We need a benchtop screw-fastening robot, twin-table and twin-head, for small electronics and appliance assemblers who have outgrown hand drivers. One table gets loaded while the other is worked. Most of their products take two kinds of screw, so each head drives its own kind, and either head must reach either table. Screws come loose in bulk: M3, up to 16 mm long, 0.5 to 1.2 N m, some sunk 7 mm deep. The first customer's housing is 97.8 by 69.8 mm and 12 thick; later ones run from 8 to 20 thick. A table carries 10 kg and a head 3 kg. I want a short screw every four seconds per head, within 0.2 mm of the taught point.

It has to stand on a bench 1.25 m wide and 1.4 m deep, cords aside, under a shelf 1.2 m up, and stay below 170 kg. Customers have 230 V and 5 bar of air; keep it to 900 W. Screws get dropped all day and must not end up in the electrics. The emergency stop has to work even when the controller hangs, and no head may sink when power goes.

We'd build about 120 a year and sell through dealers, who do the service. They have hand tools only, so they must get at the electrics and change a worn drive part without aligning the machine again. It's a mid-priced product: cost matters, but a machine that comes back costs us more. We are a small machine builder with milling, turning and sheet metal. There is no money for moulds or castings, and two people build each machine.

# The design

I start with the loads. A table with its fixture will weigh about 4 kg, so with 10 kg on it 14 kg moves. A head is about 8.3 kg, of which 2.3 kg rises and falls; with 3 kg of tooling these become 11.3 and 5.3 kg. Four seconds a screw asks for 500 mm/s across and 300 mm/s down, reached at about 5 m/s². That takes 70 N on a table and 57 N on a head, plus friction. Lifting takes 5.3 × (9.81 + 5) = 78 N.

**Two heads that must not meet**

Both heads must reach both tables. Side by side on one face of a bridge, they cannot pass each other, and both feeders would have to stand between the tables. The tables' inner edges are 222 mm apart, and two feeders of 146 need 292. So I put one head on each face of a fixed bridge, with a feeder in front and one behind, and let the tables run through underneath. The bits are 510 apart. The housing's outermost screw asks a table to go 255 + 35 = 290 either way, and I give it 360. At the front end the nest is then 184 behind the machine's front face, within easy reach. Across, the furthest hole lies 231 from the middle, and a head travels 275.

A moving bridge over fixed tables loses on mass: columns, beam and heads come to about 46 kg, or 230 N at the same acceleration, more than one of my motors gives at its peak.

Each feeder's pickup lies on its bit's line, so a head fetches a screw by moving in X alone. The price is that the rear hopper is filled from behind, where the deck also needs a metre to come out; whether the customers' benches leave that room must still be asked.

**One axis, four times**

X and Y share one covered module: a 10 mm aluminium bed, two 15 mm profile rails 90 apart, and a saddle on four blocks. A ball screw of 10 mm lead would have to turn at 3,000 rpm for 500 mm/s, where a stepper has little torque left. A 20-tooth HTD 3M pulley moves 60 mm a turn, so 500 rpm will do. Its pitch radius is 9.55 mm, so a 2 N m closed-loop stepper pulls 2 / 0.00955 = 209 N at standstill; I count on 110 N running. A 1,000-line encoder, read at four edges, resolves 60 / 4,000 = 0.015 mm.

Open rails would collect screws. A folded 2 mm steel cover lies over each module, and the saddle reaches out under its lips to two risers that carry the table or head. The pockets that lighten the Y beds keep a 3 mm floor above the electrics. The home sensor's lead goes down through a 7 mm hole in each Y bed. Beside a lead of 3 that would leave 4, enough for an M3 screw's shank, so a slit rubber bush fills it. Outboard of each table two tubes and two leads would only part fill a grommet of 15 mm bore; a closed one is used, its membrane pierced for each of them.

The belt is open-ended, with both ends in a toothed jaw. One screw holds that jaw's clamp to the carriage. With the screw out, the carriage runs off the clamp and a dealer changes the belt without touching a rail.

The bridge stands on two hollow columns, 40 by 150. If both heads start the same way, 114 N pushes it sideways 498 above the columns' feet. Taken as two free cantilevers, they give 114 × 498³ / (6 × 69,000 × 554,000) = 0.06 mm. The X beds are screwed and dowelled to the columns' front and rear faces, and lid, floor and caps close the beam.

**Bringing the bit down**

Z has the same belt with a 1.2 N m motor, which gives 126 N at standstill and about 90 N running. Unlike a self-locking screw, a belt lets the head fall, so the motor has a 2 N m power-off brake: 209 N against a weight of 52 N.

Brake and Z stops both act through the belt's clamp, so with that clamp's screw out the slide would drop. An M5 bolt therefore waits in the head's plate. With the head's cover off and the slide 87 below its top, clear of tables and feeders, a dealer moves the bolt to a second hole, under the slide's shoulder. It bends with 52 × 34 / 6.4 = 276 MPa at most, and an 8.8 bolt yields at 640. Then the screw comes out, the slide settles 1 mm onto the bolt, and jogging the belt up 80 draws the clamp clear of it.

The stroke is 150. At the top the nozzle's tip is 499 above the bench, and an open clamp's screw reaches 474. That leaves 25, or 9 with a 16 mm screw hanging below. The housing lies at 410; the rest of the stroke serves lower fixtures.

A rigid driver would turn each height error into thrust, so it floats 12 mm on a small guide. The spring's rate is 80,000 × 1⁴ / (8 × 7³ × 19) = 1.5 N/mm. With 10 mm of preload and about 14 N of weight, the driver presses with 29 to 48 N, of which the sleeve's spring takes 5 to 9. Vacuum holds the screw in a sliding sleeve: 0.06 MPa on its 5 mm bore gives 1.2 N, and a screw weighs about a gram. The sleeve slides back 12 and the bit starts 3.5 behind its mouth, so 8.5 of the bit is bared for sunk holes. The sleeve is hardened 420 stainless, ground where it slides in a dry bush.

Each table has a bought rotary clamp. Its 25 mm bore less the 13 mm rod leaves 358 mm², or 179 N at 5 bar before friction. The pad comes straight down from 25 to 5 above the nest's floor, which covers the housings. The clamp's arm sits on the end of the rod alone, so I make it of C45 steel.

**How it is made**

At 120 a year without moulds, almost everything comes from plate, bar and sheet. Bars, beds, saddles and head plates are milled from 6061 and anodised. The same frame, columns and beds in steel would add about 60 kg, and would take the machine past the limit. The shell is 1.5 mm steel, laser-cut, bent and powder coated. Fixtures are phenolic laminate: light, easy to mill for the next product, and kind to painted housings. The jog box for teaching is printed in PA12, because a mould would never pay. Guides, motors, drivers, feeders, clamps, valves and controls are bought, but for one interface board of our own.

**Power, air and the stop**

The electrics lie on one tray in the base, with mains in its own ducts. Leads climb inside the columns and reach the heads through chains of 72 mm bend radius; smaller chains of 50 mm serve the tables. The stop button opens a safety relay. It drops the contactor that feeds the drives and screwdrivers, closes both brakes and vents the clamps, whatever the controller is doing. Only the reset button restarts it.

**Putting it together and getting back in**

Tray, frame and columns go onto the pan first, then the side covers and the finished Y modules, the nose, the tables, the X modules, the heads and the screen. The leads are laid while the base is open. Then the deck slides in from behind with both feeder pedestals on it, and plugs in at the rear; the rear cover, feeders, drivers and jog box follow. For service the deck comes out the same way. Beds and heads sit on dowels, so they return to their places.

**Against the brief**

- Either head at either table: met, 275 against 231 across and 360 against 290 along. Holes under a clamp's arm are out of reach; I have to ask where the customer's lie, and reshape the arm if one falls there.
- Loads of 10 and 3 kg: met on the tables, 70 N of 110. On Z, 78 N of 90 leaves only 12 N for friction, so the head's 3 kg is to be tested at full acceleration.
- Screws: met; the pocket takes an M3 pan head, the driver covers 0.3 to 1.6 N m, and 8.5 of bit is bared for a seat 7 deep.
- Housings 8 to 20 thick: met, 6 to 24.
- Four seconds: to be tested. I count 1.1 across, 1.2 up and down, 0.7 for twelve turns and 0.3 for vacuum, or 3.3.
- Within 0.2 mm: to be tested; the nest's pocket of 98 by 70 alone lets the first housing shift 0.1 either way.
- Space: met without the guard. It sweeps 1.12 m with screen and hose loops, is 1.22 m deep over plug and regulator, and 1.04 m high over the cables.
- Below 170 kg: about 150 without the guard, by the pieces' volumes and listed weights, which leaves 20 for it; to be weighed.
- 900 W: to be tested. The supplies' and drivers' ratings add up to 870 W before losses. The axes seldom pull together, but if they did, losses would take the sum past 900, so the drives' current limits must be set to prevent it.
- 230 V: met, 900 W draw 3.9 A of the inlet's 10. 5 bar: to be tested, since regulator and valves take some of it; ejectors that then miss 0.06 MPa must give way to ones for less pressure.
- Stop and sinking heads: met in the circuit, to be tested on every machine. The brakes hold 209 N against 52, but how far a head drops before they close must be worked out from their closing time.
- Dropped screws: partly. The Y beds' pockets are closed, and rubber closes round each lead and tube that goes down through a bed or outboard of a table. But before each Y module's front end block an opening 11 long and 16 high remains under both lips of the cover, and from there a screw can roll over the bed's end into the nose, among the switches' leads. Tongues on the nose panel, like the rear cover's, must close the deck there. The beam lid's two slots are open round the heads' leads, and its grommet of 15 mm bore round the screen's lead of 5. A screw can drop through these into the beam, or slide down the heads' leads into a column and the base; all three need closed grommets.
- Service: belts met. Motors and idlers are placed by the bed's bore and slot, without aligning, but their way out is still to be tried. Electrics missed: the outer drives, the screwdriver controllers, the valves and parts of the 48 V supply and the interface board lie under the Y beds, and to unscrew one a dealer must lift that module off its dowels. These units must be made to come out through the deck's opening; their way past ducts and cross bars has to be tried.
- No moulds or castings: met. Price: not costed, which must be done before release. Two builders: the heaviest group they lift in, the frame with its columns, is about 24 kg, but the finished machine needs a hoist or lifting table; the hours aren't worked out yet.

Two weak spots concern hands. The driver's clamp passes the edge of the open notch in the head's cover on every retract, which is a shear point, and nothing guards the front. An interlocked guard must keep hands from everything that moves, yet let one table be loaded while the other is worked; how that fits the bench's space, the 170 kg and a stop circuit that cuts all drives and vents both clamps at once has to be worked out.

Neither this guard nor a way out for the units under the Y beds is in the model that follows. Both are missed, and the machine can't be released without them. The nose panel's two tongues and the beam lid's closed grommets are not in it either, and must be added before release.

design.py (build123d, millimetres) builds the pieces and their assembly, and ends with product, the parts list, where each made piece names the folder of its shop programs. Its other words: bodies: what moves as one, the first standing still; joins: how the copies of a body hold; joints: a tree, each at 0 in the pose drawn; stops: copies that meet at the end of a range; couples: gears, screws, belts and cables; springs: their two ends; cables: drawn only; order: each copy with the way it comes from, and how far; show: about six seconds of the product at work; carries: the load of its use; yearly: how many are made in a year; spec: the ratings, loads, sizes and flows of such a product; drives: what moves each axis; tools: tool points with their payload. Part 1 of 5:

FILE: design.py
"""Twin-table, twin-head screw-fastening robot. The origin lies on the bench under the middle of the bridge."""

import math
from contextlib import contextmanager

from build123d import *


def grid(us, vs):
    return [(u, v) for u in us for v in vs]


def both(size, middle=0):
    return (middle - size, middle + size)


# Fasteners: ISO 261 pitches, ISO 273 clearance holes, counterbores for ISO 4762, holes for clinch nuts
PITCH = {3: 0.5, 4: 0.7, 5: 0.8, 6: 1, 8: 1.25, 10: 1.5, 12: 1}
CLEAR = {3: 3.4, 4: 4.5, 5: 5.5, 6: 6.6, 8: 9, 10: 11, 12: 12.5}
SINK = {3: (6.5, 3), 4: (8, 4.5), 5: (9.5, 5.5), 8: (15, 9)}
CLINCH = {4: (5.4, 7.9), 5: (6.4, 8.7)}
STANDOFF_D = {3: 4.2, 4: 7.1}
LEAD_IN = 0.5
DOWEL_D, DOWEL_FIT, DOWEL_L, DOWEL_IN = 5, 0.02, 20, 11  # ISO 2338 m6: pressed so deep into one piece, and a slip fit in the other
DOWEL_TIGHT, DOWEL_SLIP = DOWEL_D - DOWEL_FIT, DOWEL_D + DOWEL_FIT
DOWEL_SLOT = 8  # a piece that spans two others has a round hole for one dowel and a slot for the second

# Sheet metal
SHEET, BRACKET_T, SEAM = 1.5, 2, 0.2
CORNER = 2 * SHEET + 0.5  # flanges that meet at a corner stop this short of it
ROUND_R = 10
EDGE_BREAK = 0.3  # on cut edges that a hand meets: brushed onto covers that are too large to tumble, and milled onto the columns' ends

# Base
HALF_W, FRONT, SPLIT, BELLY, DECK = 400, -600, 492.5, 35, 210
REAR = 520
UNDER_DECK, INSIDE_W = DECK - SHEET, HALF_W - SHEET
SLOPE, SLOPE_RUN, NOSE_R = 42, 60, 20
BROW = DECK - SLOPE_RUN * math.tan(math.radians(SLOPE))
PANEL = Plane((0, FRONT, BROW), x_dir=(1, 0, 0), z_dir=(0, -math.sin(math.radians(SLOPE)), math.cos(math.radians(SLOPE))))
BUTTON_ROW, BUTTON_PITCH, SWITCH_X, BUTTON_HOLE = 52, 75, 336, 22.3  # IEC 60947-5-1, 22 mm
KEYWAY_W, KEYWAY_SPAN, SWITCH_NECK, CONTACTS_L = 3.2, 24.1, 14, 32  # IEC 60947-5-1 key recess, for the two switches that are turned
SWITCH_STEM, SWITCH_LATCH, KNOB_TURN = (16, 12, 10), 0.6, 150  # the contacts latch on a flat stem
BUTTONS = [(k * BUTTON_PITCH, BUTTON_ROW) for k in range(-2, 3)]
POWER_SWITCH, STOP_BUTTON = (-SWITCH_X, BUTTON_ROW), (SWITCH_X, BUTTON_ROW)
GILLS, GILL_W, GILL_FOOT, GILL_ARM = [(279, 113), (229, 101), (179, 89)], 3, 41, 18
RECESS_W, RECESS_TOP, RECESS_R, PORT_Y, PORT_Z = 306, 73, 12, -590, 54
USB_A, USB_B, DSUB, USB_EARS, DSUB_EARS = -92, 0, 91, 18, 16.65  # D-sub shell size A
DSUB_SHELL, DSUB_HOLE = (27.5, 10.7), (28.8, 11.4)  # IEC 60807-3: rear shell and panel cut-out
PAN_LIP, PAN_SCREW_Z, PAN_FRONT, PORT_W, PORT_TOP = 25, 49, -570, 340, 82
SIDE_SCREWS, NOSE_SCREW_Y, REAR_SCREWS = (-420, -30, 30, 420), -540, (-200, 0, 200)
DECK_SCREW_X, DECK_SCREW_Y, DECK_LIP = (125, 300), 6, 22
PLUGS, PLUG_HOLE = [(383, y) for y in both(441)], 16
FEEDER_SOCKET, SOCKET_HOLE = (57, -331), 16.2
FEEDER_SOCKETS = [FEEDER_SOCKET, (-FEEDER_SOCKET[0], -FEEDER_SOCKET[1])]
DECK_LEAD_D, CLIP_REACH, CLIP_W, CLIP_T = 4, 11, 9, 1  # the sockets' leads run in P-clips under the deck, to couplings at its rear end
COUPLING_D, COUPLING_L, COUPLING_Y = 10, 34, 400
LEAD_CLIPS, COUPLING_CLIPS = grid([FEEDER_SOCKET[0] - CLIP_REACH], range(-240, 241, 160)), grid(both(FEEDER_SOCKET[0] - CLIP_REACH), [COUPLING_Y])

# Frame
BAR_W, BAR_H, BAR_HALF, NOTCH_W, MID_BAR = 25, 50, 396.5, 144, 58
BAR_Z = UNDER_DECK - BAR_H
SIDE_BAR_X, SIDE_BAR_W, SIDE_BAR_H = 335, 20, 40
POST_D, POST_YS = 30, (-440, 0, 440)
POST_H = BAR_Z - SIDE_BAR_H - BELLY - SHEET
POSTS = grid(both(SIDE_BAR_X), POST_YS)
BED_SCREW_T, BED_SCREW_IN, BED_DOWEL_T = 22, 4.5, 40
BAR_DOWEL_X, BAR_DOWEL_IN = SIDE_BAR_X - 5, 7.5  # dowels between side bars and cross bars
SOCKET_WAY, SCREW_WAY = (38, 24), (20, 12)  # the deck's sockets with their leads, and its pedestal screws, pass here when it is drawn out
DECK_SCREW_YS = [*both(SPLIT - DECK_SCREW_Y), *both(MID_BAR + DECK_SCREW_Y)]
CHAIN_PLATE_SCREWS = grid(DECK_SCREW_X[1:], both(MID_BAR - DECK_SCREW_Y))

# Linear modules: x runs along the travel, z stands out of the bed, and the motor is at +x
BED_T, RAIL_T, RAIL_W, RAIL_PITCH = 10, 45, 15, 60
SHOULDER_W, SHOULDER_H = 5, 2  # the master rail is pressed against it
BLOCK_H, BLOCK_L, BLOCK_HOLES, BLOCK_S, RAIL_GRIP = 24, 56.8, 13, 30, 7.2  # EG15 profile guide
BLOCK_SCREWS = [(s + a, b) for s in both(BLOCK_S) for a, b in grid(both(BLOCK_HOLES), both(BLOCK_HOLES))]
MOTOR_W, MOTOR_PILOT, MOTOR_HOLES, MOTOR_FLANGE, SHAFT_D = 57, 38.1, 23.57, 5, 8  # NEMA 23
MOTOR_L, BRAKE_MOTOR_L, MOTOR_PLUG_T = 96, 118, 36
MOTOR_PLUGS = {"encoder": 11, "power": 34, "brake": 57}  # from the rear face
TEETH, TOOTH, PULLEY_D, BELT_T, BELT_W, BELT_Z = 20, 3, 18.34, 1.3, 15, 2.5  # HTD 3M
BELT_IN, BELT_OUT, TURN_PER_MM = PULLEY_D / 2, PULLEY_D / 2 + BELT_T, 360 / (TEETH * TOOTH)
HUB_SCREW_Z, STUD_D, STUD_TAKE_UP, IDLER_TOP = -2.5, 8, 4, 18
STUD_COLLAR, STUD_RECESS, TENSION_Z = 18, 1.5, -5.5  # the collar is sunk in the bed, and bridges its slot
JAW_TEETH, JAW_T, JAW_SCREWS = 12, 5, grid(both(9), [21])  # each end of the belt lies in six teeth
JAW_L = JAW_TEETH * TOOTH
CLAMP_REACH, CLAMP_FLANGE, CLAMP_NECK_T, CLAMP_NECK_Z, CLAMP_SCREW = 56, 6, (13, 27), (8, 20), (20, 29)  # a neck leads from the jaw to the carriage's end face
SENSOR_T, SENSOR_EARS, FLAG_L, FLAG_H, FLAG_SCREWS = -20, 9.5, 24, 17, grid(both(6), [-11])
LEAD_S, LEAD_T, LEAD_Z, HEAD_LEAD = -26, -25, 11, (305, -22)  # holes for the sensors' leads
LEAD_HOLE, SENSOR_LEAD_D = 7, 3
SADDLE_L, SADDLE_W, SADDLE_T, RISER_W, RISER_H, RISER_S = 104, 184, 10, 12, 22, 42
RISER_T = (SADDLE_W - RISER_W) / 2
RISER_SCREWS = grid(both(RISER_S), both(RISER_T))
RISER_HOLD_S, RISER_DOWELS = 20, grid([0], both(RISER_T))  # a riser's own screw, and the dowels that locate table or head
CARRY_Z = BLOCK_H + SADDLE_T + RISER_H
COVER_Z, COVER_LIP, COVER_SCREW_S, COVER_SCREW_T = 48, 12, 10, 41
COVER_T = 2
END_L, END_W, END_SCREW_T, BUFFER_Z, IDLER_IN = 16, 124, 54, 31, 51
Y_AXIS = dict(half=496, width=130, rail=870, motor=440, end=463, stroke=720, window=(240, 205), floor=3)
X_AXIS = dict(half=394, width=137, rail=690, motor=329, end=378, stroke=550, window=(220, 120), floor=0)
BED_WINDOW_W = 56
Y_X, Y_BED_Z, Y_COVER_W, Y_COVER_HALF, Y_COVER_END = 208, 190, 150, 492, 27
RIB_W, RIB_HALF = 80, 420  # channel under a Y cover
Y_POSE, X_POSE, Z_POSE = (-212, -232), (-131, 0), (147, 152)
Y_BED_SCREWS = [(side * (y - BED_SCREW_IN), t) for side in (-1, 1) for y in (MID_BAR, SPLIT) for t in both(BED_SCREW_T)]
Y_BED_DOWELS = [(side * (SPLIT - BED_SCREW_IN), side * BED_DOWEL_T) for side in (-1, 1)]
DECK_HALF, SIDE_COVER_X = Y_X - 66.5, Y_X + 66.5

# Bridge
COLUMN_W, COLUMN_D, COLUMN_WALL, COLUMN_VOID = 40, 150, 4, 90
COLUMN_R = 0.5  # the profile's outside corners
COLUMN_X = HALF_W - COLUMN_W / 2
COLUMN_GAP, COVER_SLIP = 0.5, 2  # round a column, and the side cover's way outward before it is lifted off
BEAM_Z, BEAM_H = 707, 140
BEAM_TOP, BEAM_BOTTOM = BEAM_Z + BEAM_H / 2, BEAM_Z - BEAM_H / 2
COLUMN_H = BEAM_TOP - SHEET - UNDER_DECK
X_BED_Y = -COLUMN_D / 2 - BED_T
COLUMN_BOLTS, X_BED_SCREW_S, X_BED_SCREW_T = (368, 388), 369, (-39, -13, 13, 39)
COLUMN_DOWEL_X, X_BED_DOWEL_T = sum(COLUMN_BOLTS) / 2, 26
X_BED_DOWELS = grid(both(X_BED_SCREW_S), [X_BED_DOWEL_T])
WINDOW_Z, WINDOW_H, WINDOW_W, COLUMN_STUD_Z = 755, 30, 84, 570
BUNDLE_Y, BUNDLE_W, BUNDLE_T, COLUMN_TIE_Z = 25, 34, 6, 660  # two flat bundles rise along a column's inboard wall
TIE_W, TIE_T, TIE_SADDLE = 3, 1, (30, 14, 8.5)
BUNDLE_X, CROSSING_Z = HALF_W - COLUMN_W + COLUMN_WALL + BUNDLE_T / 2, BAR_Z + TIE_SADDLE[2] + BUNDLE_T / 2
LID_HALF_D, LID_SCREWS = 106, grid((-260, 0, 260), both(-X_BED_Y - BED_T / 2))
CAP_SCREWS = grid(both(62), both(36, BEAM_Z))
LID_SLOT_X, LID_SLOT, SCREEN_LEAD = -322, (52, 40, 8), (347, -60)

# Heads: the plate and the slide lie in the frame of a linear module whose x points up
HEAD_W, HEAD_Z, BELT_U, HEAD_FACE, HEAD_BACK, HEAD_CHEEK, HEAD_FOOT = 108, 588, 23, -228, -10, -136, 565
HEAD_PLATE_W, HEAD_PLATE_Y = HEAD_W - 2 * (SHEET + SEAM), X_BED_Y - CARRY_Z - BED_T
Z_IDLER, Z_MOTOR, Z_RAIL_START, Z_RAIL, Z_LOWEST, Z_STROKE = 15, 261, 12, 290, 77, 150  # the belt's jaw stays clear of the pulley while the upper buffer gives
Z_HIGHEST = Z_LOWEST + Z_STROKE  # there a nozzle stands 59 over the feeder's light barriers and 25 over an open clamp
Z_HOME = Z_HIGHEST + FLAG_L / 2 - 3  # the sensor switches 3 under the top
Z_BUFFER, Z_BUFFER_T, Z_BUFFER_Z, Z_OVERRUN = (10, 14), sum(CLAMP_NECK_T) / 2, 18, 2  # the belt clamp's two ends meet the buffers end on
Z_STOP_W, Z_STOP_T, Z_STOP_H, Z_STOP_FOOT_L, Z_STOP_FOOT_T = 14, 9, BLOCK_H - 1, 8, 6  # the slide passes over it
Z_STOP_SCREWS, Z_STOP_REACH = grid([Z_STOP_FOOT_L / 2], both(Z_STOP_W / 4)), Z_OVERRUN + Z_BUFFER[1]
PLATE_SLOT, PLATE_HOLES = (17, 22, 7), grid([10.5], both(42.5, BELT_U)) + grid([23], both(6, RAIL_T))  # in the plate's foot
GUARD_S, GUARD_L, GUARD_W, GUARD_H, GUARD_SCREWS = Z_IDLER + 26.5, 19, 13, 19, grid(both(4.5), [0])  # the belt's jaw stays clear of it while the lower buffer gives
FRONT_HEAD = dict(top=937, chin=812, filter=920)
REAR_HEAD = dict(top=997, chin=857, filter=962)
HEAD_NOTCH_W, HEAD_NOTCH_TOP, HEAD_SCREW_Z = 90, 611, (645, 765, 885)
HEAD_SLOT_W, HEAD_SLOT_TOP = 30, 673  # behind the screwdriver: the shelf's neck and the clamp's lug rise in it, by the strokes of Z and the float
HEAD_PORT_X, HEAD_PORT_Z = (-39, -18), (12, 35)  # cable window in a head's back, above its chin
HEAD_VENTS, HEAD_VENT_Y = range(845, 921, 15), -62
FILTER_Y, JUNCTION, JUNCTION_EARS = -200, (262, 43), 17
HEAD_RISER_SCREWS = grid(both(RISER_T, BEAM_Z - HEAD_Z), both(RISER_S, BELT_U))
HEAD_DOWELS = grid(both(RISER_T, BEAM_Z - HEAD_Z), [BELT_U])
SLIDE_HALF, SLIDE_FOOT, STOP_H, STOP_W, STOP_T, NECK_W = 55, -187, 32, 83, 12, 40
STOP_SCREWS = grid(both(33.5), (8, 24))
Z_STOPS = [Pos(Z_LOWEST + SLIDE_HALF - CLAMP_REACH - JAW_L / 2 - Z_STOP_REACH, Z_BUFFER_T), Location((Z_HIGHEST + SLIDE_HALF + CLAMP_FLANGE + Z_STOP_REACH, Z_BUFFER_T), 180)]
DEPTH_SCREW_X, DEPTH_SCREW_DROP = 27, 15  # hangs under the float's stop
Z_LOCK, Z_LOCK_PARK = (140 - SLIDE_HALF - 3.5, -16.5), (325, 0)  # a bolt waits in the second hole; in the first it carries the slide, at 140, while the belt's clamp is off

# Driver float and nozzle, measured from the bit's line and the underside of the shelf
BIT_Y, BIT_D = -255, 4
SLIDE_Y = HEAD_PLATE_Y - BLOCK_H - SADDLE_T - BIT_Y
FLOAT, FLOAT_RAIL_L, FLOAT_BLOCK_L, FLOAT_H = 12, 70, 45.4, 13  # MGN12 miniature guide
FLOAT_RAIL_SCREWS = [STOP_H + 10.5 + 25 * k for k in range(3)]
FLOAT_BLOCK_Z = STOP_H + 3 + FLOAT_BLOCK_L / 2  # the block stays 3 clear of the stop
FLOAT_SCREWS = grid(both(10), both(10, FLOAT_BLOCK_Z))
CARRIER_W, CARRIER_T, CARRIER_TOP, SPRING_SEAT, BRIDGE_Z, BRIDGE_T = 56, 12, 82, 77, 117, 12
REST_X, REST_W, REST_L = 22, 12, 11  # the carrier's two ears, which rest on buffers
CARRIER_BACK = SLIDE_Y - FLOAT_H
CARRIER_Y = CARRIER_BACK - CARRIER_T / 2
CARRIER_SCREWS, BRIDGE_SCREWS = grid(both(13), [CARRIER_Y]), grid(both(9), [BRIDGE_Z + BRIDGE_T / 2])
SHELF_W, SHELF_T, SHELF_FRONT, COLLAR_W, COLLAR_T, COLLAR_FRONT, COLLAR_BACK, NOSE_D = 78, 12, -29, 75, 18, -27, 24, 32
SHELF_NECK, SLIT_W, SLIT_Y = HEAD_SLOT_W - 4, 7, HEAD_FACE + SHEET / 2 - BIT_Y  # the cover's face runs in two slits of the shelf
COLLAR_SCREWS, COLLAR_EDGE, PINCH_Y, PINCH_BACK, NOSE_PLAY = [(-24, -15), (30, 13)], 1, 35.5, 42, 0.04
HANGER_W, HANGER_Y, HANGER_T, HANGER_FOOT, HANGER_FOOT_T, HANGER_FOOT_W = 40, 30, 10, -71, 11, 30
HANGER_RELIEF, HANGER_RELIEF_Z = 4, -28  # its back clears the feeder's face
HANGER_SCREWS, HANGER_DOWELS = (grid(both(x), [HANGER_Y + HANGER_T / 2]) for x in (10, 16.5))
HANGER_DOWEL_D, HANGER_DOWEL_L = 3, 12
NOZZLE_D, NOZZLE_NECK, NOZZLE_STEP, NOZZLE_END, NOZZLE_TIP, PORT_DROP = 21, 14, -87, -101, -129, -81
SLEEVE_D, SLEEVE_PLAY, SLEEVE_COLLAR, SLEEVE_TRAVEL, GLAND_PILOT = 8, 0.03, 2, 12, 11.97  # fully back, the sleeve bares 8.5 of the bit
BUSH_D, BUSH_L, BUSH_Z = 10, 10, NOZZLE_END + 1  # ISO 3547 dry bush that guides the sleeve
SLEEVE_SEAT = BUSH_Z + BUSH_L
GLAND_END = SLEEVE_SEAT + SLEEVE_COLLAR + SLEEVE_TRAVEL
GLAND_POCKET_D, GLAND_FLOOR, WASHER_T = 8.3, GLAND_END + 10, 0.5  # the sleeve's spring reaches up into the gland
PORT_SEAT, PORT_SEAT_D, PORT_THREAD = 9.3, 9.5, 3.5  # spot face for the fitting's gasket
DRIVER_TOP, DRIVER_PLUG_X = 253, 7
DRIVER_SCREWS = [*grid(both(20), [DRIVER_TOP - 6]), (-15, 170), (14, 132)]  # sunk in its housing
FLOAT_SPRING = dict(wire=1, outer=8, coils=19, free=50, fitted=BRIDGE_Z - SPRING_SEAT)
SLEEVE_SPRING = dict(wire=0.6, outer=7.8, coils=10, free=35, fitted=GLAND_FLOOR - WASHER_T - SLEEVE_SEAT - SLEEVE_COLLAR)

# Tables and fixtures: x points outboard
TABLE_W, TABLE_L, TABLE_T, TABLE_Z = 194, 140, 12, Y_BED_Z + CARRY_Z
FIXTURE_X, FOOT_W, FOOT_L, FOOT_T, WALL_X, WALL_T, WALL_L, WALL_H = -26, 124, 136, 12, 46, 14, 104, 131
NEST_W, NEST_L, NEST_T, NEST_DEPTH, WALL_LEAD_Z = 114, 112, 16, 7, 104
FOOT_SCREWS, FOOT_DOWELS, WALL_SCREW_Y = grid(both(48), both(60)), grid([0], both(60)), 44
WALL_SCREWS = grid(both(WALL_X), both(WALL_SCREW_Y))
CYLINDER_X, CYLINDER_W, CYLINDER_TOP, CYLINDER_PORTS, ROD_TOP = 57, 40, 120, (36, 90), 197
SWING_DROP = 32  # 12 while it turns and 20 straight: the pad holds work from 6 to 24 thick
REED_W, REED_L, REED_Z = 4, 22, 47  # switch that reports a closed clamp
CYLINDER_SCREWS = grid(both(14), both(14))
ARM_W, ARM_T, ARM_REACH, TANG_W, TANG_H = 25, 9, 62, 10, 3
TANG_POCKET_L, ARM_HOLE = 17, 8.4  # ISO 273 fine
POST_SCREWS = grid([84], both(26))

# Cable chains: centre line of the lower run, loop and moving end
Y_CHAIN = dict(pitch=28, height=20, width=28, radius=50)
X_CHAIN = dict(pitch=43, height=33, width=38, radius=72)
CHAIN_TAB, CHAIN_TAB_T, CHAIN_SCREWS = 26, 3, (7, 19)
Y_CHAIN_X, Y_CHAIN_FIXED, Y_CHAIN_END, Y_LOOPS, GROMMET_HOLE = 322, -45, -30, (-402, -414), 20
X_CHAIN_Y, X_CHAIN_FIXED, X_CHAIN_END, X_CHAIN_SHELF, X_LOOPS = -25, -262, 88, 943, (222, 248)
Y_CHAIN_SHELF = DECK + 2 * Y_CHAIN["radius"]
TABLE_LANES = {4.6: (4, 0), -4.6: (4, 0), 1.3: (2.5, -3.5), -1.3: (2.5, 3.5)}  # a table's tubes and leads by their lane in the chain: diameter, and y in the grommet
PERCH_SCREWS = grid(both(8, X_CHAIN_Y - 4), [912])

# Feeders and their pedestals, about the middle of the feeder
FEEDER_Y, FEEDER_W, FEEDER_L, FEEDER_LEGS, FEEDER_DECK, FEEDER_TOP, FEEDER_STEP = -146.5, 146, 243, 14, 95, 186, 53
PLINTH_W, PLINTH_L, PLINTH_T, PLINTH_Y, PLINTH_SCREW_Y = 198, 272, 14, 8, 124
PIER_W, PIER_T, PIER_H, PIER_Y, PIER_SCREW_X = 126, 16, (100, 86), 82, 45
PIER_SCREWS = grid(both(PIER_SCREW_X), both(PIER_Y, PLINTH_Y))
TRAY_W, TRAY_L, TRAY_T, CHOCK, CHOCK_WALL, CHOCK_H, CHOCK_GAP = 196, 281, 12, 34, 18, 34, 0.1
CHOCKS = [(sx * (FEEDER_W / 2 + CHOCK_GAP), sy * (FEEDER_L / 2 + CHOCK_GAP), turn) for sx, sy, turn in ((1, 1, 0), (-1, 1, 90), (-1, -1, 180), (1, -1, 270))]

# Touch screen on its arm
ARM_PIVOT, SCREEN_PIVOT, SWIVEL_W, SWIVEL_H, SWIVEL_END = (376, -63), (497, -100), 26, 22, 17
PIVOT_D, PIVOT_COLLAR, PIVOT_WASHER, PIVOT_BORE, PIVOT_STUD = 15, 10, 2.5, 8, 22
RING_D, RING_T, RING_RECESS_D, RING_RECESS, THRUST_T = 14.3, 1, 23, 4.5, 1  # DIN 471 ring on a thrust washer, sunk in the arm
ARM_SWING, ARM_STOP, ARM_STOP_D, ARM_STOP_L, ARM_POCKET_H = 15, (394, -66), 6, 40, 8  # a pin stops the arm short of the X1 chain, and of the front head's path
PIVOT_TAP = PIVOT_STUD - PIVOT_WASHER - SHEET + 2
SWIVEL_Z = BEAM_TOP + PIVOT_WASHER + PIVOT_COLLAR
SWIVEL_L = math.dist(ARM_PIVOT, SCREEN_PIVOT)
SWIVEL_ANGLE = math.degrees(math.atan2(SCREEN_PIVOT[1] - ARM_PIVOT[1], SCREEN_PIVOT[0] - ARM_PIVOT[0]))
ARM_STOP_Z = SWIVEL_Z + ARM_POCKET_H - 1 - ARM_STOP_L
CASE_W, CASE_H, CASE_D, CASE_X, CASE_LIP, PAD_T = 206, 162, 60, 9, 24, 10
STIFFENER_L, STIFFENER_W, STIFFENER_T = 190, 38, 4
PAD_SCREWS, BACK_SCREWS = grid(both(16), [0]), grid(both(80), (-15, 15 - CASE_H))
HMI_W, HMI_H, HMI_X, HMI_RIM = 191, 117, 6, 6

# Electrics and air: middle on the tray, and width (x), length (y) and height
PANEL_Z, PANEL_T, PANEL_W, PANEL_L = BELLY + 10, 4, 600, 800
PANEL_SCREWS, TRAY_TOP = grid(both(235), (-349, 5, 349)), PANEL_Z + PANEL_T
DUCT_W, DUCT_H, DUCT_FLOOR, DUCT_PITCH, DUCT_SLOT = 40, 60, 2, 12, 7  # slotted trunking; every terminal stands in line with a slot
DUCT_EYE = 7.5  # the outer screw holes in a duct's floor are slots of this length
DUCT_YS = {"front": -380, "middle": -26, "mains": 190, "rear": 380}  # across the tray; mains has its own, which opens into the left spine only
SPINE_X, MAINS_SPINE_L, RISER_X = 277, 720, 220  # the right spine joins the three others; at RISER_X the leads climb out of the middle one
DUCT_L, MAINS_SPINE_Y, MIDDLE_LID_L = 2 * SPINE_X - DUCT_W, (MAINS_SPINE_L - PANEL_L) / 2, RISER_X - 20
DUCTS = {DUCT_L: [Pos(0, y) for y in DUCT_YS.values()], PANEL_L: [Location((SPINE_X, 0), 90)], MAINS_SPINE_L: [Location((-SPINE_X, MAINS_SPINE_Y), -90)]}
SUPPLY_ROW, GEAR_ROW, DRIVE_ROW, CONTROL_ROW = 285, 82, -122, -276
DRIVE, SUPPLY_48, SUPPLY_24, DRIVER_BOX = (34, 104, 75), (215, 115, 50), (159, 97, 30), (80, 140, 55)
CONTROLLER, VALVES, DUMP_VALVE, EJECTOR, EAR, EAR_T = (170, 120, 32), (70, 76, 58), (30, 76, 58), (20, 70, 45), 6, 2
DRIVES = dict(zip(("Y1", "Y2", "Z1", "Z2", "X2", "X1"), grid([*both(72), *both(120), *both(168)], [DRIVE_ROW])))
UNITS = {
    "Stepper drive": (DRIVE, list(DRIVES.values())),
    "Supply 48 V": (SUPPLY_48, [(-144, SUPPLY_ROW)]),
    "Supply 24 V": (SUPPLY_24, [(60, SUPPLY_ROW)]),
    "Driver controller": (DRIVER_BOX, grid(both(204), [GEAR_ROW])),
    "Motion controller": (CONTROLLER, [(-132, CONTROL_ROW)]),
    "Valve bank": (VALVES, [(180, SUPPLY_ROW)]),
    "Dump valve": (DUMP_VALVE, [(240, SUPPLY_ROW)]),
    "Ejector": (EJECTOR, grid(both(24), [DRIVE_ROW])),
}
DIN_L, DIN_H, DIN_SCREWS, GEAR_H, GEAR_HALF = 300, 7.5, grid(both(138), [0]), 58, 42  # EN 60715 top hat, 35 mm
GEAR = {"Contactor": (-63, 54), "Safety relay": (-6, 48), "Terminal row": (78, 96)}
BOARD_W, BOARD_L, BOARD_T, BOARD_AT, BOARD_LIFT = 220, 90, 1.6, (96, CONTROL_ROW), 8
BOARD_SCREWS = grid((-105, 0, 105), both(40))
PAN_EARTHS, REAR_EARTH, NOSE_EARTH, FRAME_EARTH = [(-310, 415), (-300, -500)], (-240, 100), (-540, 120), -410
EARTH_M, LUG_L, LUG_T = 4, 14, 0.8
BOARD_ROWS = {
    -37: ["Y1 home", "Y1 part", "Y1 clamp", "Y1 start", "Y1 stop", "reset", "feeder 1", "Y2 start", "Y2 stop", "Y2 clamp", "Y2 part", "Y2 home"],
    37: ["driver 1", "X1 home", "head 1", "feeder 2", "vacuum 1", "dump valve", "vacuum 2", "head 2", "X2 home", "driver 2", "stop relay", "supply"],
}
BOARD_PORTS = {name: (x, y) for y, row in BOARD_ROWS.items() for name, x in zip(row, [*range(-89, -13, 15), *range(14, 90, 15)])} | {"valves": (103, 0), "controller": (0, 0)}
FANS, FAN_W, FAN_T, FAN_HOLES = grid(both(90), [108]), 80, 25, 35.75
INLET, INLET_EARS, REGULATOR, REGULATOR_EARS, AIR_HOLE = (-365, 100), 20, (335, 125), 17, (275, 125)
BREAKER, BREAKER_D, BREAKER_TOGGLE = (-285, 108), 45, (30, 24)  # in the rear cover, so that it is reset from outside
BREAKER_SCREWS = grid([0], both(21))

# Jog box on the right-hand cover
JOG_AT, JOG_W, JOG_D, JOG_H, JOG_LID = (203, -358), 124, 80, 61, 18
JOG_KEYS, JOG_FRONT_KEY, JOG_LEAD = [(-35, -21), (-35, 21), (-2, 0), (19, -21), (19, 21), (40, 0)], (15, 31), (-17, 32)
JOG_CABLE, GRIP_L, GRIP_W, GRIP_H, GRIP_SQUEEZE, GRIP_SCREW = 6, 26, 9, 6, 0.6, 8  # cord grip

WAYS = {"+X": (1, 0, 0), "-X": (-1, 0, 0), "+Y": (0, 1, 0), "-Y": (0, -1, 0), "+Z": (0, 0, 1), "-Z": (0, 0, -1)}
TURNS = {"+X": (0, 90, 0), "-X": (0, -90, 0), "+Y": (-90, 0, 0), "-Y": (90, 0, 0), "+Z": (0, 0, 0), "-Z": (180, 0, 0)}
STANDING, HANGING = (Align.CENTER, Align.CENTER, Align.MIN), (Align.CENTER, Align.CENTER, Align.MAX)
CUT = Mode.SUBTRACT


# ---------------------------------------------------------------- features


def on(face, level, points=((0, 0),)):
    """Places on a face at that level, their z pointing out of it; points are the two other coordinates."""
    k = "XYZ".index(face[1])
    return [Location((*p[:k], level, *p[k:]), TURNS[face]) for p in points]


def shifted(points, du=0, dv=0):
    return [(u + du, v + dv) for u, v in points]


def swapped(points):
    return [(v, u) for u, v in points]


def block(xs, ys, zs, mode=Mode.ADD):
    with Locations(tuple((a + b) / 2 for a, b in (xs, ys, zs))):
        Box(*(abs(b - a) for a, b in (xs, ys, zs)), mode=mode)


def boss(places, d, height):
    with Locations(places):
        Cylinder(d / 2, height, align=STANDING)


def bore(places, d, depth):
    with Locations(places):
        Cylinder(d / 2, depth, align=HANGING, mode=CUT)


def lead_in(places, d, size=LEAD_IN):
    with Locations(places):
        Cone(d / 2, d / 2 + size, size, align=HANGING, mode=CUT)


def blind_tap(places, m, depth):
    bore(places, m, depth)
    bore(places, round(m - PITCH[m], 1), depth + 3 * PITCH[m])


def dowel_seat(places):
    bore(places, DOWEL_TIGHT, DOWEL_IN + 2)


def counterbore(places, m, through):
    with Locations(places):
        CounterBoreHole(CLEAR[m] / 2, SINK[m][0] / 2, SINK[m][1], through)


def rounded(plane, width, height, radius, points=((0, 0),)):
    with BuildSketch(plane) as sketch:
        with Locations(*points):
            RectangleRounded(width, height, radius)
    return sketch.sketch


def slots(plane, length, width, points, turn=0):
    with BuildSketch(plane) as sketch:
        with Locations(*points):
            SlotOverall(length, width, rotation=turn)
    return sketch.sketch


def outline(plane, corners):
    """A polygon; a third number rounds that corner."""
    with BuildSketch(plane) as sketch:
        Polygon(*(c[:2] for c in corners), align=None)
        for u, v, radius in (c for c in corners if len(c) == 3):
            fillet(sketch.vertices().sort_by_distance((u, v, 0))[0], radius)
    return sketch.sketch


def folded(plane, corners, t=SHEET):
    """Section of a bent sheet that lies to the left of these corners. A third number is a bend's outside radius; else it is 2 t."""
    points = [Vector(c[:2]) for c in corners]
    ways = [(b - a).normalized() for a, b in zip(points, points[1:])]
    near, far = [], []
    for corner, point, a, b in zip(corners, points, [ways[0], *ways], [*ways, ways[-1]]):
        inner = point + Vector(0, 0, t).cross(a + b) / (1 + a.dot(b))
        outside, turn = corner[2] if len(corner) == 3 else 2 * t, a.cross(b).Z
        radii = [] if abs(turn) < 1e-9 else [outside, outside - t] if turn > 0 else [outside - t, outside]
        near.append((point.X, point.Y, *radii[:1]))
        far.append((inner.X, inner.Y, *radii[1:]))
    return outline(plane, near + far[::-1])


def break_edges(sheet, size, t=SHEET):
    """Chamfers the cut edges of both faces, but for round holes. A size of 0 leaves the sheet as the laser cuts it."""

    def across(edge):
        return abs(edge.length - t) < 0.001

    def is_cut(face):
        return any(map(across, face.edges())) and face.area < t * face.outer_wire().length

    if size:
        chamfer(sheet.faces().filter_by(is_cut).edges().filter_by(lambda edge: not across(edge) and not edge.is_closed), size)


def half_section(points):
    """Half the section of a turned piece, as (diameter, z)."""
    return outline(Plane.XZ, [(d / 2, *rest) for d, *rest in points])


def rail_holes(length):
    count = int((length - 20) // RAIL_PITCH) + 1
    return [(k - (count - 1) / 2) * RAIL_PITCH for k in range(count)]


def ear_holes(size):
    return [(0, y) for y in both(size[1] / 2 + EAR)]


def chain_screws(end, way):
    return [end + way * s for s in CHAIN_SCREWS]


def both_ends(sizes):
    return [v for size in sizes for v in both(size)]


# ---------------------------------------------------------------- frame and shell


def make_cross_bar():
    """Carries deck, Y beds and columns; its +y side looks toward the middle of the machine. A column's dowels meet the round hole of one bar and the slot of the other."""
    notch_z = Y_BED_Z - BED_T - BAR_Z
    with BuildPart() as bar:
        Box(2 * BAR_HALF, BAR_W, BAR_H, align=STANDING)
        for x in both(Y_X):
            block(both(NOTCH_W / 2, x), both(BAR_W), (notch_z, BAR_H), CUT)
        for x, (width, depth) in [(0, SCREW_WAY), *grid(both(FEEDER_SOCKET[0]), [SOCKET_WAY])]:
            block(both(width / 2, x), both(BAR_W), (BAR_H - depth, BAR_H), CUT)
        dowel_seat(on("+Z", notch_z, grid(both(Y_X, BED_DOWEL_T), [BED_SCREW_IN])))
        bore(on("-Z", 0, grid(both(BAR_DOWEL_X), [BAR_DOWEL_IN])) + on("+Z", BAR_H, [(-COLUMN_DOWEL_X, 0)]), DOWEL_SLIP, DOWEL_IN)
        extrude(slots(Plane.XY.offset(BAR_H), DOWEL_SLOT, DOWEL_SLIP, [(COLUMN_DOWEL_X, 0)], 90), -DOWEL_IN, mode=CUT)
        blind_tap(on("+Z", notch_z, [(x + t, BED_SCREW_IN) for x in both(Y_X) for t in both(BED_SCREW_T)]), 5, 10)
        blind_tap(on("+Z", BAR_H, grid(both_ends(DECK_SCREW_X), both(DECK_SCREW_Y))), 4, 9)
        counterbore(on("+Z", BAR_H, grid(both(SIDE_BAR_X), [0])), 8, BAR_H)
        bore(on("+Z", BAR_H, grid(both_ends(COLUMN_BOLTS), [0])), CLEAR[8], BAR_H)
    return bar.part


def make_side_bar():
    """Its +y side looks inboard."""
    with BuildPart() as bar:
        Box(2 * SPLIT + BAR_W, SIDE_BAR_W, SIDE_BAR_H, align=STANDING)
        counterbore(on("+Z", SIDE_BAR_H, grid(POST_YS, [0])), 8, SIDE_BAR_H)
        blind_tap(on("+Z", SIDE_BAR_H, grid([*both(SPLIT), *both(MID_BAR)], [0])), 8, 18)
        dowel_seat(on("+Z", SIDE_BAR_H, grid(both_ends(y - BAR_DOWEL_IN for y in (SPLIT, MID_BAR)), [SIDE_BAR_X - BAR_DOWEL_X])))
        blind_tap(on("+Z", SIDE_BAR_H, grid([-FRAME_EARTH, *both(BUNDLE_Y)], [0])), EARTH_M, 9)
    return bar.part


def make_post():
    with BuildPart() as post:
        Cylinder(POST_D / 2, POST_H, align=STANDING)
        chamfer(post.edges().filter_by(GeomType.CIRCLE), LEAD_IN)
        blind_tap(on("+Z", POST_H), 8, 18)
        blind_tap(on("-Z", 0), 10, 22)
    return post.part


def make_pan(edge_break=EDGE_BREAK):
    """The base's floor, which reaches the nose on both sides of its front flange; that flange is the recessed port plate."""
    back, port_z, screw_z = REAR - SHEET, PORT_Z - BELLY, PAN_SCREW_Z - BELLY
    with BuildPart() as pan:
        extrude(folded(Plane.XZ.offset(-PAN_FRONT), [(-INSIDE_W, PAN_LIP), (-INSIDE_W, 0), (INSIDE_W, 0), (INSIDE_W, PAN_LIP)]), back - CORNER - PAN_FRONT, dir=(0, 1, 0))
        extrude(folded(Plane.YZ, [(0, 0), (back, 0), (back, PAN_LIP)]), INSIDE_W - CORNER, both=True)
        extrude(folded(Plane.YZ, [(PORT_Y, PORT_TOP - BELLY), (PORT_Y, 0), (0, 0)]), PORT_W / 2, both=True)
        for side in (-1, 1):
            near, far, toe = side * (PORT_W / 2 + SHEET), side * (INSIDE_W - CORNER), FRONT + SHEET + 0.5
            extrude(outline(Plane.XY, [(near, PAN_FRONT), (near, toe), (far, toe, NOSE_R - 2), (far, PAN_FRONT)]), SHEET, dir=(0, 0, 1))
        ports = Plane.XZ.offset(-PORT_Y)
        for x, width, height in ((USB_A, 18, 8), (USB_B, 12.5, 11.5), (DSUB, *DSUB_HOLE)):
            extrude(rounded(ports, width, height, 1, [(x, port_z)]), SHEET, dir=(0, 1, 0), mode=CUT)
        extrude(slots(ports, 2 * DSUB_EARS + CLEAR[3], CLEAR[3], [(DSUB, port_z)]), SHEET, dir=(0, 1, 0), mode=CUT)
        break_edges(pan, edge_break)
        bore(on("+Z", SHEET, POSTS), CLEAR[10], SHEET)
        bore(on("+Z", SHEET, PANEL_SCREWS), STANDOFF_D[4], SHEET)
        bore(on("+Z", SHEET, PAN_EARTHS), EARTH_M, SHEET)
        for face, x in (("-X", -INSIDE_W), ("+X", INSIDE_W)):
            bore(on(face, x, grid([NOSE_SCREW_Y, *SIDE_SCREWS], [screw_z])), CLINCH[4][0], SHEET)
        bore(on("+Y", back, grid(REAR_SCREWS, [screw_z])), CLINCH[4][0], SHEET)
        bore(on("-Y", PORT_Y, grid([*both(USB_EARS, USB_A), *both(USB_EARS, USB_B)], [port_z])), CLEAR[3], SHEET)
    return pan.part


def make_right_side_cover(edge_break=EDGE_BREAK):
    """Outer strip of the deck and side wall, from the nose to the column's middle; it lies about the deck's level."""
    inboard = HALF_W - COLUMN_W - COLUMN_GAP - COVER_SLIP
    with BuildPart() as cover:
        extrude(folded(Plane.XZ.offset(SEAM), [(HALF_W, BELLY - DECK), (HALF_W, 0), (SIDE_COVER_X, 0), (SIDE_COVER_X, -DECK_LIP)]), SPLIT - 2 * SEAM, dir=(0, -1, 0))
        block((inboard, HALF_W), both(COLUMN_D / 2 + COLUMN_GAP), (-4, 0), CUT)
        block((SIDE_COVER_X, inboard), both(MID_BAR + SEAM), (-DECK_LIP, 0), CUT)
        break_edges(cover, edge_break)
        bore(on("+Z", 0, grid(DECK_SCREW_X[1:], DECK_SCREW_YS[::2])), CLEAR[4], SHEET)
        bore(on("+Z", 0, PLUGS[:1]), PLUG_HOLE, SHEET)
        bore(on("+X", HALF_W, grid(SIDE_SCREWS[:2], [PAN_SCREW_Z - DECK])), CLEAR[4], SHEET)
    return cover.part


def make_left_side_cover(edge_break=EDGE_BREAK):
    with BuildPart() as cover:
        add(make_right_side_cover(edge_break))
        mirror(about=Plane.YZ, mode=Mode.REPLACE)
    return cover.part


def make_chain_plate():
    """Lies between the side covers: it holds a Y chain's fixed end and its grommet."""
    with BuildPart() as plate:
        extrude(folded(Plane.XZ, [(HALF_W - COLUMN_W - COLUMN_GAP, 0), (SIDE_COVER_X, 0), (SIDE_COVER_X, -DECK_LIP)]), MID_BAR - SEAM, both=True)
        bore(on("+Z", 0, CHAIN_PLATE_SCREWS), CLEAR[4], SHEET)
        bore(on("+Z", 0, grid([Y_CHAIN_X], both_ends(chain_screws(Y_CHAIN_FIXED, 1)))), CLINCH[4][0], SHEET)
        bore(on("+Z", 0, [(Y_CHAIN_X, 0)]), GROMMET_HOLE, SHEET)
    return plate.part


def make_deck(edge_break=EDGE_BREAK):
    """The lid of the electrics: with the rear cover off and its two couplings undone, it is drawn out backward under the saddles, with both pedestals on it."""
    plinth_ys = [side * y for side in (-1, 1) for y in both(PLINTH_SCREW_Y, FEEDER_Y + PLINTH_Y)]
    with BuildPart() as deck:
        extrude(folded(Plane.XZ, [(DECK_HALF, -DECK_LIP), (DECK_HALF, 0), (-DECK_HALF, 0), (-DECK_HALF, -DECK_LIP)]), SPLIT - SEAM, both=True)
        break_edges(deck, edge_break)
        bore(on("+Z", 0, grid(both(DECK_SCREW_X[0]), DECK_SCREW_YS)), CLEAR[4], SHEET)
        bore(on("+Z", 0, grid([0], plinth_ys)), CLINCH[5][0], SHEET)
        bore(on("+Z", 0, FEEDER_SOCKETS), SOCKET_HOLE, SHEET)
        bore(on("+Z", 0, LEAD_CLIPS + COUPLING_CLIPS), 4, SHEET)
    return deck.part


def under_panel(y):
    """Height of the control panel's underside."""
    return BROW + (y - FRONT) * math.tan(math.radians(SLOPE)) - SHEET / math.cos(math.radians(SLOPE))


def make_nose_skirt(edge_break=EDGE_BREAK):
    """Front wall with rolled corners; its upper edge follows the control panel."""
    edge, corner_x, corner_y = -SPLIT - SEAM, HALF_W - NOSE_R, FRONT + NOSE_R
    tuck = SHEET * math.sin(math.radians(SLOPE))
    knee = FRONT + SLOPE_RUN + SHEET * math.tan(math.radians(SLOPE / 2))
    with BuildPart() as skirt:
        extrude(folded(Plane.XY.offset(BELLY), [(-HALF_W, edge), (-HALF_W, FRONT, NOSE_R), (HALF_W, FRONT, NOSE_R), (HALF_W, edge)]), UNDER_DECK - BELLY, dir=(0, 0, 1))
        block(both(corner_x), (FRONT - 1, corner_y), (under_panel(FRONT + tuck), DECK), CUT)
        extrude(outline(Plane.YZ, [(corner_y, under_panel(corner_y)), (knee, UNDER_DECK, SHEET), (edge, UNDER_DECK), (edge, DECK), (corner_y, DECK)]), HALF_W, both=True, mode=CUT)
        for side in (-1, 1):
            sections = []
            for angle in range(0, 91, 10):
                sin, cos = math.sin(math.radians(angle)), math.cos(math.radians(angle))
                low = under_panel(corner_y - NOSE_R * cos + tuck * cos**3)
                radial = Plane((side * corner_x, corner_y, 0), x_dir=(side * sin, -cos, 0), z_dir=(-cos, -side * sin, 0))
                sections.append(outline(radial, [(NOSE_R - 4, low), (NOSE_R + 2, low), (NOSE_R + 2, DECK + 1), (NOSE_R - 4, DECK + 1)]))
            loft(sections, mode=CUT)
        wall = Plane.XZ.offset(-FRONT)
        extrude(rounded(wall, RECESS_W, 2 * (RECESS_TOP - BELLY), RECESS_R, [(0, BELLY)]), SHEET, both=True, mode=CUT)
        for side, (x, z) in grid((-1, 1), GILLS):
            path = [(x + GILL_W / 2, GILL_FOOT - 2), (x + GILL_W / 2, z + GILL_W / 2, 7), (x - GILL_ARM, z + GILL_W / 2)]
            extrude(folded(wall, [(side * u, *rest) for u, *rest in path][::side], GILL_W), SHEET, both=True, mode=CUT)
        break_edges(skirt, edge_break)
        for face, x in (("-X", -HALF_W), ("+X", HALF_W)):
            bore(on(face, x, [(NOSE_SCREW_Y, PAN_SCREW_Z)]), CLEAR[4], SHEET)
        bore(on("-X", -HALF_W, [NOSE_EARTH]), EARTH_M, SHEET)
    return skirt.part


def make_nose_panel(edge_break=EDGE_BREAK):
    """The sloping control panel and the strip of deck behind it."""
    rise = NOSE_R / math.cos(math.radians(SLOPE))
    with BuildPart() as panel:
        extrude(folded(Plane.YZ, [(-SPLIT - SEAM, DECK), (FRONT + SLOPE_RUN, DECK), (FRONT, BROW)]), HALF_W, both=True)
        with BuildSketch(PANEL):
            with Locations(*grid(both(HALF_W), [0])):
                Rectangle(2 * NOSE_R, 2 * rise)
            with Locations(*grid(both(HALF_W - NOSE_R), [rise])):
                Ellipse(NOSE_R, rise, mode=CUT)
        extrude(amount=-SHEET, mode=CUT)
        break_edges(panel, edge_break)
        bore([PANEL.location * Pos(p) for p in (POWER_SWITCH, *BUTTONS, STOP_BUTTON)], BUTTON_HOLE, SHEET)
        extrude(rounded(PANEL, KEYWAY_W, KEYWAY_SPAN, 0.5, shifted([POWER_SWITCH, STOP_BUTTON], 0, (KEYWAY_SPAN - BUTTON_HOLE) / 2)), -SHEET, mode=CUT)
        bore(on("+Z", DECK, grid(both_ends(DECK_SCREW_X), [-SPLIT - DECK_SCREW_Y])), CLEAR[4], SHEET)
    return panel.part

def make_rear_cover(edge_break=EDGE_BREAK):
    edge, wall = SPLIT + SEAM, Plane.XZ.offset(-REAR)
    with BuildPart() as cover:
        extrude(folded(Plane.XY.offset(BELLY), [(HALF_W, edge), (HALF_W, REAR), (-HALF_W, REAR), (-HALF_W, edge)]), DECK - CORNER - BELLY, dir=(0, 0, 1))
        extrude(folded(Plane.YZ, [(REAR, BELLY), (REAR, DECK), (edge, DECK)]), HALF_W - CORNER, both=True)
        for x in both(Y_X):  # tongues that close the deck behind the Y axes
            block(both(Y_AXIS["width"] / 2, x), (Y_AXIS["end"] + END_L + 0.5, edge), (UNDER_DECK, DECK))
        bore(on("+Z", DECK, grid(both_ends(DECK_SCREW_X), [SPLIT + DECK_SCREW_Y])), CLEAR[4], SHEET)
        bore(on("+Y", REAR, grid(REAR_SCREWS, [PAN_SCREW_Z])), CLEAR[4], SHEET)
        bore(on("+Y", REAR, [REAR_EARTH]), EARTH_M, SHEET)
        for x, z in FANS:
            bore(on("+Y", REAR, grid(both(FAN_HOLES, x), both(FAN_HOLES, z))), CLEAR[4], SHEET)
            extrude(slots(wall, 60, 4, grid([x], range(z - 28, z + 29, 7))), SHEET, both=True, mode=CUT)
        break_edges(cover, edge_break)
        extrude(rounded(wall, 28, 34, 2, [INLET]), SHEET, both=True, mode=CUT)  # IEC 60320 C14 with fuse drawer
        bore(on("+Y", REAR, grid(both(INLET_EARS, INLET[0]), [INLET[1]])), CLEAR[3], SHEET)
        bore(on("+Y", REAR, grid(both(REGULATOR_EARS, REGULATOR[0]), [REGULATOR[1]])), CLEAR[4], SHEET)
        bore(on("+Y", REAR, [AIR_HOLE]), GROMMET_HOLE, SHEET)
        extrude(rounded(wall, *(size + 1 for size in BREAKER_TOGGLE), 1, [BREAKER]), SHEET, both=True, mode=CUT)
        bore(on("+Y", REAR, shifted(BREAKER_SCREWS, *BREAKER)), CLEAR[3], SHEET)
    return cover.part


def duct_screws(length):
    return grid((0, *both(length / 2 - DUCT_W)), [0])


DUCT_SCREWS = [tuple((at * Pos(p)).position)[:2] for length, places in DUCTS.items() for at in places for p in duct_screws(length)]
TRAY_TAPS = [p for size, spots in UNITS.values() for at in spots for p in shifted(ear_holes(size), *at)] + shifted(DIN_SCREWS, 0, GEAR_ROW) + DUCT_SCREWS


def make_electrical_tray():
    with BuildPart() as tray:
        extrude(rounded(Plane.XY, PANEL_W, PANEL_L, 6), PANEL_T)
        bore(on("+Z", PANEL_T, PANEL_SCREWS), CLEAR[4], PANEL_T)
        bore(on("+Z", PANEL_T, TRAY_TAPS), 4, PANEL_T)
        bore(on("+Z", PANEL_T, shifted(BOARD_SCREWS, *BOARD_AT)), STANDOFF_D[3], PANEL_T)
    return tray.part


def make_interface_board():
    with BuildPart() as board:
        Box(BOARD_W, BOARD_L, BOARD_T, align=STANDING)
        bore(on("+Z", BOARD_T, BOARD_SCREWS), 3.2, BOARD_T)
    return board.part


# ---------------------------------------------------------------- linear modules


def drive_seats(idler, idler_end, motor, home, lead):
    """What every bed has: seats for motor and home sensor, and the idler's slot with its tension screw."""
    bore(on("+Z", 0, [(motor, 0)]), MOTOR_PILOT + 0.1, BED_T)
    lead_in(on("-Z", -BED_T, [(motor, 0)]), MOTOR_PILOT + 0.1)
    bore(on("+Z", 0, grid(both(MOTOR_HOLES, motor), both(MOTOR_HOLES))), 4, BED_T)
    extrude(slots(Plane.XY, STUD_D + 0.2 + 2 * STUD_TAKE_UP, STUD_D + 0.2, [(idler, 0)]), -BED_T, mode=CUT)
    extrude(slots(Plane.XY, STUD_COLLAR + 0.6 + 2 * STUD_TAKE_UP, STUD_COLLAR + 0.6, [(idler, 0)]), -STUD_RECESS, mode=CUT)
    bore(on("-X", idler_end, [(0, TENSION_Z)]), CLEAR[4], idler - idler_end)
    bore(on("+Z", 0, grid(both(SENSOR_EARS, home), [SENSOR_T])), 3, BED_T)
    bore(on("+Z", 0, [lead]), LEAD_HOLE, BED_T)


def rail_shoulder(start, end):
    block((start, end), (RAIL_T + RAIL_W / 2, RAIL_T + RAIL_W / 2 + SHOULDER_W), (0, SHOULDER_H))


def bed_plate(axis, dowels):
    """Lightened from behind; over the electrics a floor stays, so that no dropped screw falls through."""
    home, (window_l, window_s) = -axis["stroke"] / 2, axis["window"]
    block(both(axis["half"]), both(axis["width"] / 2), (-BED_T, 0))
    rail_shoulder(*both(axis["rail"] / 2))
    extrude(rounded(Plane.XY.offset(-BED_T), window_l, BED_WINDOW_W, 10, grid(both(window_s), [0])), BED_T - axis["floor"], mode=CUT)
    drive_seats(IDLER_IN - axis["half"], -axis["half"], axis["motor"], home, (home + LEAD_S, LEAD_T))
    bore(on("+Z", 0, grid(rail_holes(axis["rail"]), both(RAIL_T))), 4, BED_T)
    bore(on("+Z", 0, grid(both(axis["end"] + END_L / 2), both(END_SCREW_T))), 5, BED_T)
    bore(on("+Z", 0, dowels[:1]), DOWEL_SLIP, BED_T)
    extrude(slots(Plane.XY, DOWEL_SLOT, DOWEL_SLIP, dowels[1:]), -BED_T, mode=CUT)


def make_y_bed():
    with BuildPart() as bed:
        bed_plate(Y_AXIS, Y_BED_DOWELS)
        counterbore(on("+Z", 0, Y_BED_SCREWS), 5, BED_T)
    return bed.part


def make_x_bed():
    with BuildPart() as bed:
        bed_plate(X_AXIS, X_BED_DOWELS)
        bore(on("+Z", 0, grid(both(X_BED_SCREW_S), X_BED_SCREW_T)), CLEAR[6], BED_T)
        for face, side in (("-Y", -1), ("+Y", 1)):
            blind_tap(on(face, side * X_AXIS["width"] / 2, grid(sorted({x for x, _ in LID_SCREWS}), [-BED_T / 2])), 4, 9)
    return bed.part


def make_saddle():
    with BuildPart() as saddle:
        Box(SADDLE_L, SADDLE_W, SADDLE_T, align=STANDING)
        counterbore(on("+Z", SADDLE_T, shifted(BLOCK_SCREWS, 0, RAIL_T) + shifted(BLOCK_SCREWS, 0, -RAIL_T)), 4, SADDLE_T)
        blind_tap(on("+X", SADDLE_L / 2, shifted([CLAMP_SCREW], 0, -BLOCK_H)), 5, 12)
        bore(on("+Z", SADDLE_T, RISER_SCREWS + shifted(RISER_DOWELS, RISER_HOLD_S)), 5, SADDLE_T)
        bore(on("+Z", SADDLE_T, RISER_DOWELS), DOWEL_TIGHT, SADDLE_T)
        bore(on("+Z", SADDLE_T, FLAG_SCREWS), 3, SADDLE_T)
    return saddle.part


def make_riser():
    with BuildPart() as riser:
        Box(SADDLE_L, RISER_W, RISER_H, align=STANDING)
        bore(on("+Z", RISER_H, grid(both(RISER_S), [0])), CLEAR[5], RISER_H)
        bore(on("+Z", RISER_H), DOWEL_D + 0.1, RISER_H)
        counterbore(on("+Z", RISER_H, [(RISER_HOLD_S, 0)]), 5, RISER_H)
    return riser.part


def make_end_block():
    """Carries the cover and the buffer, which stands on its face at x = 0."""
    top = COVER_Z - COVER_T
    with BuildPart() as end:
        block((0, END_L), both(END_W / 2), (0, top))
        counterbore(on("+Z", top, grid([END_L / 2], both(END_SCREW_T))), 5, top)
        blind_tap(on("+Z", top, grid([COVER_SCREW_S], both(COVER_SCREW_T))), 4, 9)
        bore(on("-X", 0, [(0, BUFFER_Z)]), 5, END_L)
    return end.part


def make_belt_clamp():
    """It lies under the carriage, and one screw holds it to the end face: with that screw out, the carriage runs off it and bares the jaw."""
    half, end, top, heel = JAW_L / 2, CLAMP_REACH + CLAMP_FLANGE, BLOCK_H + SADDLE_T, BELT_Z + BELT_W + 0.5
    (near, far), (low, high) = CLAMP_NECK_T, CLAMP_NECK_Z
    side = [(-half, BELT_Z), (half, BELT_Z), (half, low, 3.5), (end, low, 3), (end, top), (CLAMP_REACH, top), (CLAMP_REACH, high, 3.5), (half, high, 3.5), (half, BLOCK_H), (-half, BLOCK_H)]
    with BuildPart() as clamp:
        extrude(outline(Plane.XZ.offset(-far), side), far - BELT_IN, dir=(0, -1, 0))
        block((half, end), (BELT_IN, near), (0, top), CUT)
        block(both(half), (BELT_IN, BELT_OUT), (0, heel), CUT)
        blind_tap(on("-Y", BELT_IN, JAW_SCREWS), 3, 9)
        bore(on("+X", end, [CLAMP_SCREW]), CLEAR[5], CLAMP_FLANGE)
    return clamp.part


STUD_PROFILE = [(5, -19), (6, -18.5), (6, -11.5), (4.6, -11.5), (4.6, -9.5), (STUD_D - 0.6, -9.5), (STUD_D, -9.2), (STUD_D, -STUD_RECESS), (STUD_COLLAR, -STUD_RECESS), (STUD_COLLAR, 0.5), (12, 0.5), (12, 1.5),
                (7, 1.5), (7, 2), (5, 2), (5, IDLER_TOP), (4, IDLER_TOP), (4, IDLER_TOP + 0.75), (5, IDLER_TOP + 0.75), (5, 20.2), (4.4, 20.5)]


def make_idler_stud():
    """Slides in the bed's slot; the tension screw draws it along and a nut locks it. Groove for DIN 6799 size 4."""
    with BuildPart() as stud:
        revolve(half_section([(0, STUD_PROFILE[0][1]), *STUD_PROFILE, (0, STUD_PROFILE[-1][1])]), Axis.Z)
        bore(on("-X", -STUD_D, [(0, TENSION_Z)]), 4, 2 * STUD_D)
    return stud.part


def make_home_flag():
    blade = SENSOR_T - SHEET / 2
    with BuildPart() as flag:
        extrude(folded(Plane.YZ, [(-5, 0), (blade, 0), (blade, -FLAG_H)]), FLAG_L / 2, both=True)
        bore(on("+Z", 0, FLAG_SCREWS), CLEAR[3], SHEET)
    return flag.part


def cover_screws(axis):
    return grid(both(axis["end"] + COVER_SCREW_S), both(COVER_SCREW_T))


def cover_section(plane, half):
    return folded(plane, [(half, -COVER_LIP), (half, 0), (-half, 0), (-half, -COVER_LIP)], COVER_T)


def make_y_cover(edge_break=EDGE_BREAK):
    """Only its front has an apron: with the table run back, it is lifted there and drawn out forward."""
    corner = 2 * COVER_T + 0.5
    half = Y_COVER_W / 2 - corner
    with BuildPart() as cover:
        extrude(cover_section(Plane.YZ.offset(Y_COVER_HALF), Y_COVER_W / 2), 2 * Y_COVER_HALF - corner, dir=(-1, 0, 0))
        extrude(folded(Plane.XZ, [(0, 0), (-Y_COVER_HALF, 0), (-Y_COVER_HALF, -COVER_LIP)], COVER_T), half, both=True)
        apron = [(-half, -COVER_LIP), (-half, -Y_COVER_END, 8), (half, -Y_COVER_END, 8), (half, -COVER_LIP)]
        extrude(outline(Plane.YZ.offset(-Y_COVER_HALF), apron), COVER_T, dir=(1, 0, 0))
        break_edges(cover, edge_break, COVER_T)
        bore(on("+Z", 0, cover_screws(Y_AXIS)), CLEAR[4], COVER_T)
    return cover.part


def make_y_cover_rib():
    """Welded under the cover, it makes a box of it: 100 N in the middle take up half of the 2 gap over the saddle."""
    left, right = both(RIB_W / 2)
    with BuildPart() as rib:
        extrude(folded(Plane.YZ, [(left, -COVER_T), (left, -COVER_LIP), (right, -COVER_LIP), (right, -COVER_T)]), RIB_HALF, both=True)
    return rib.part


def make_x_cover(edge_break=EDGE_BREAK):
    with BuildPart() as cover:
        extrude(cover_section(Plane.YZ, BEAM_H / 2), HALF_W, both=True)
        break_edges(cover, edge_break, COVER_T)
        bore(on("+Z", 0, cover_screws(X_AXIS)), CLEAR[4], COVER_T)
    return cover.part
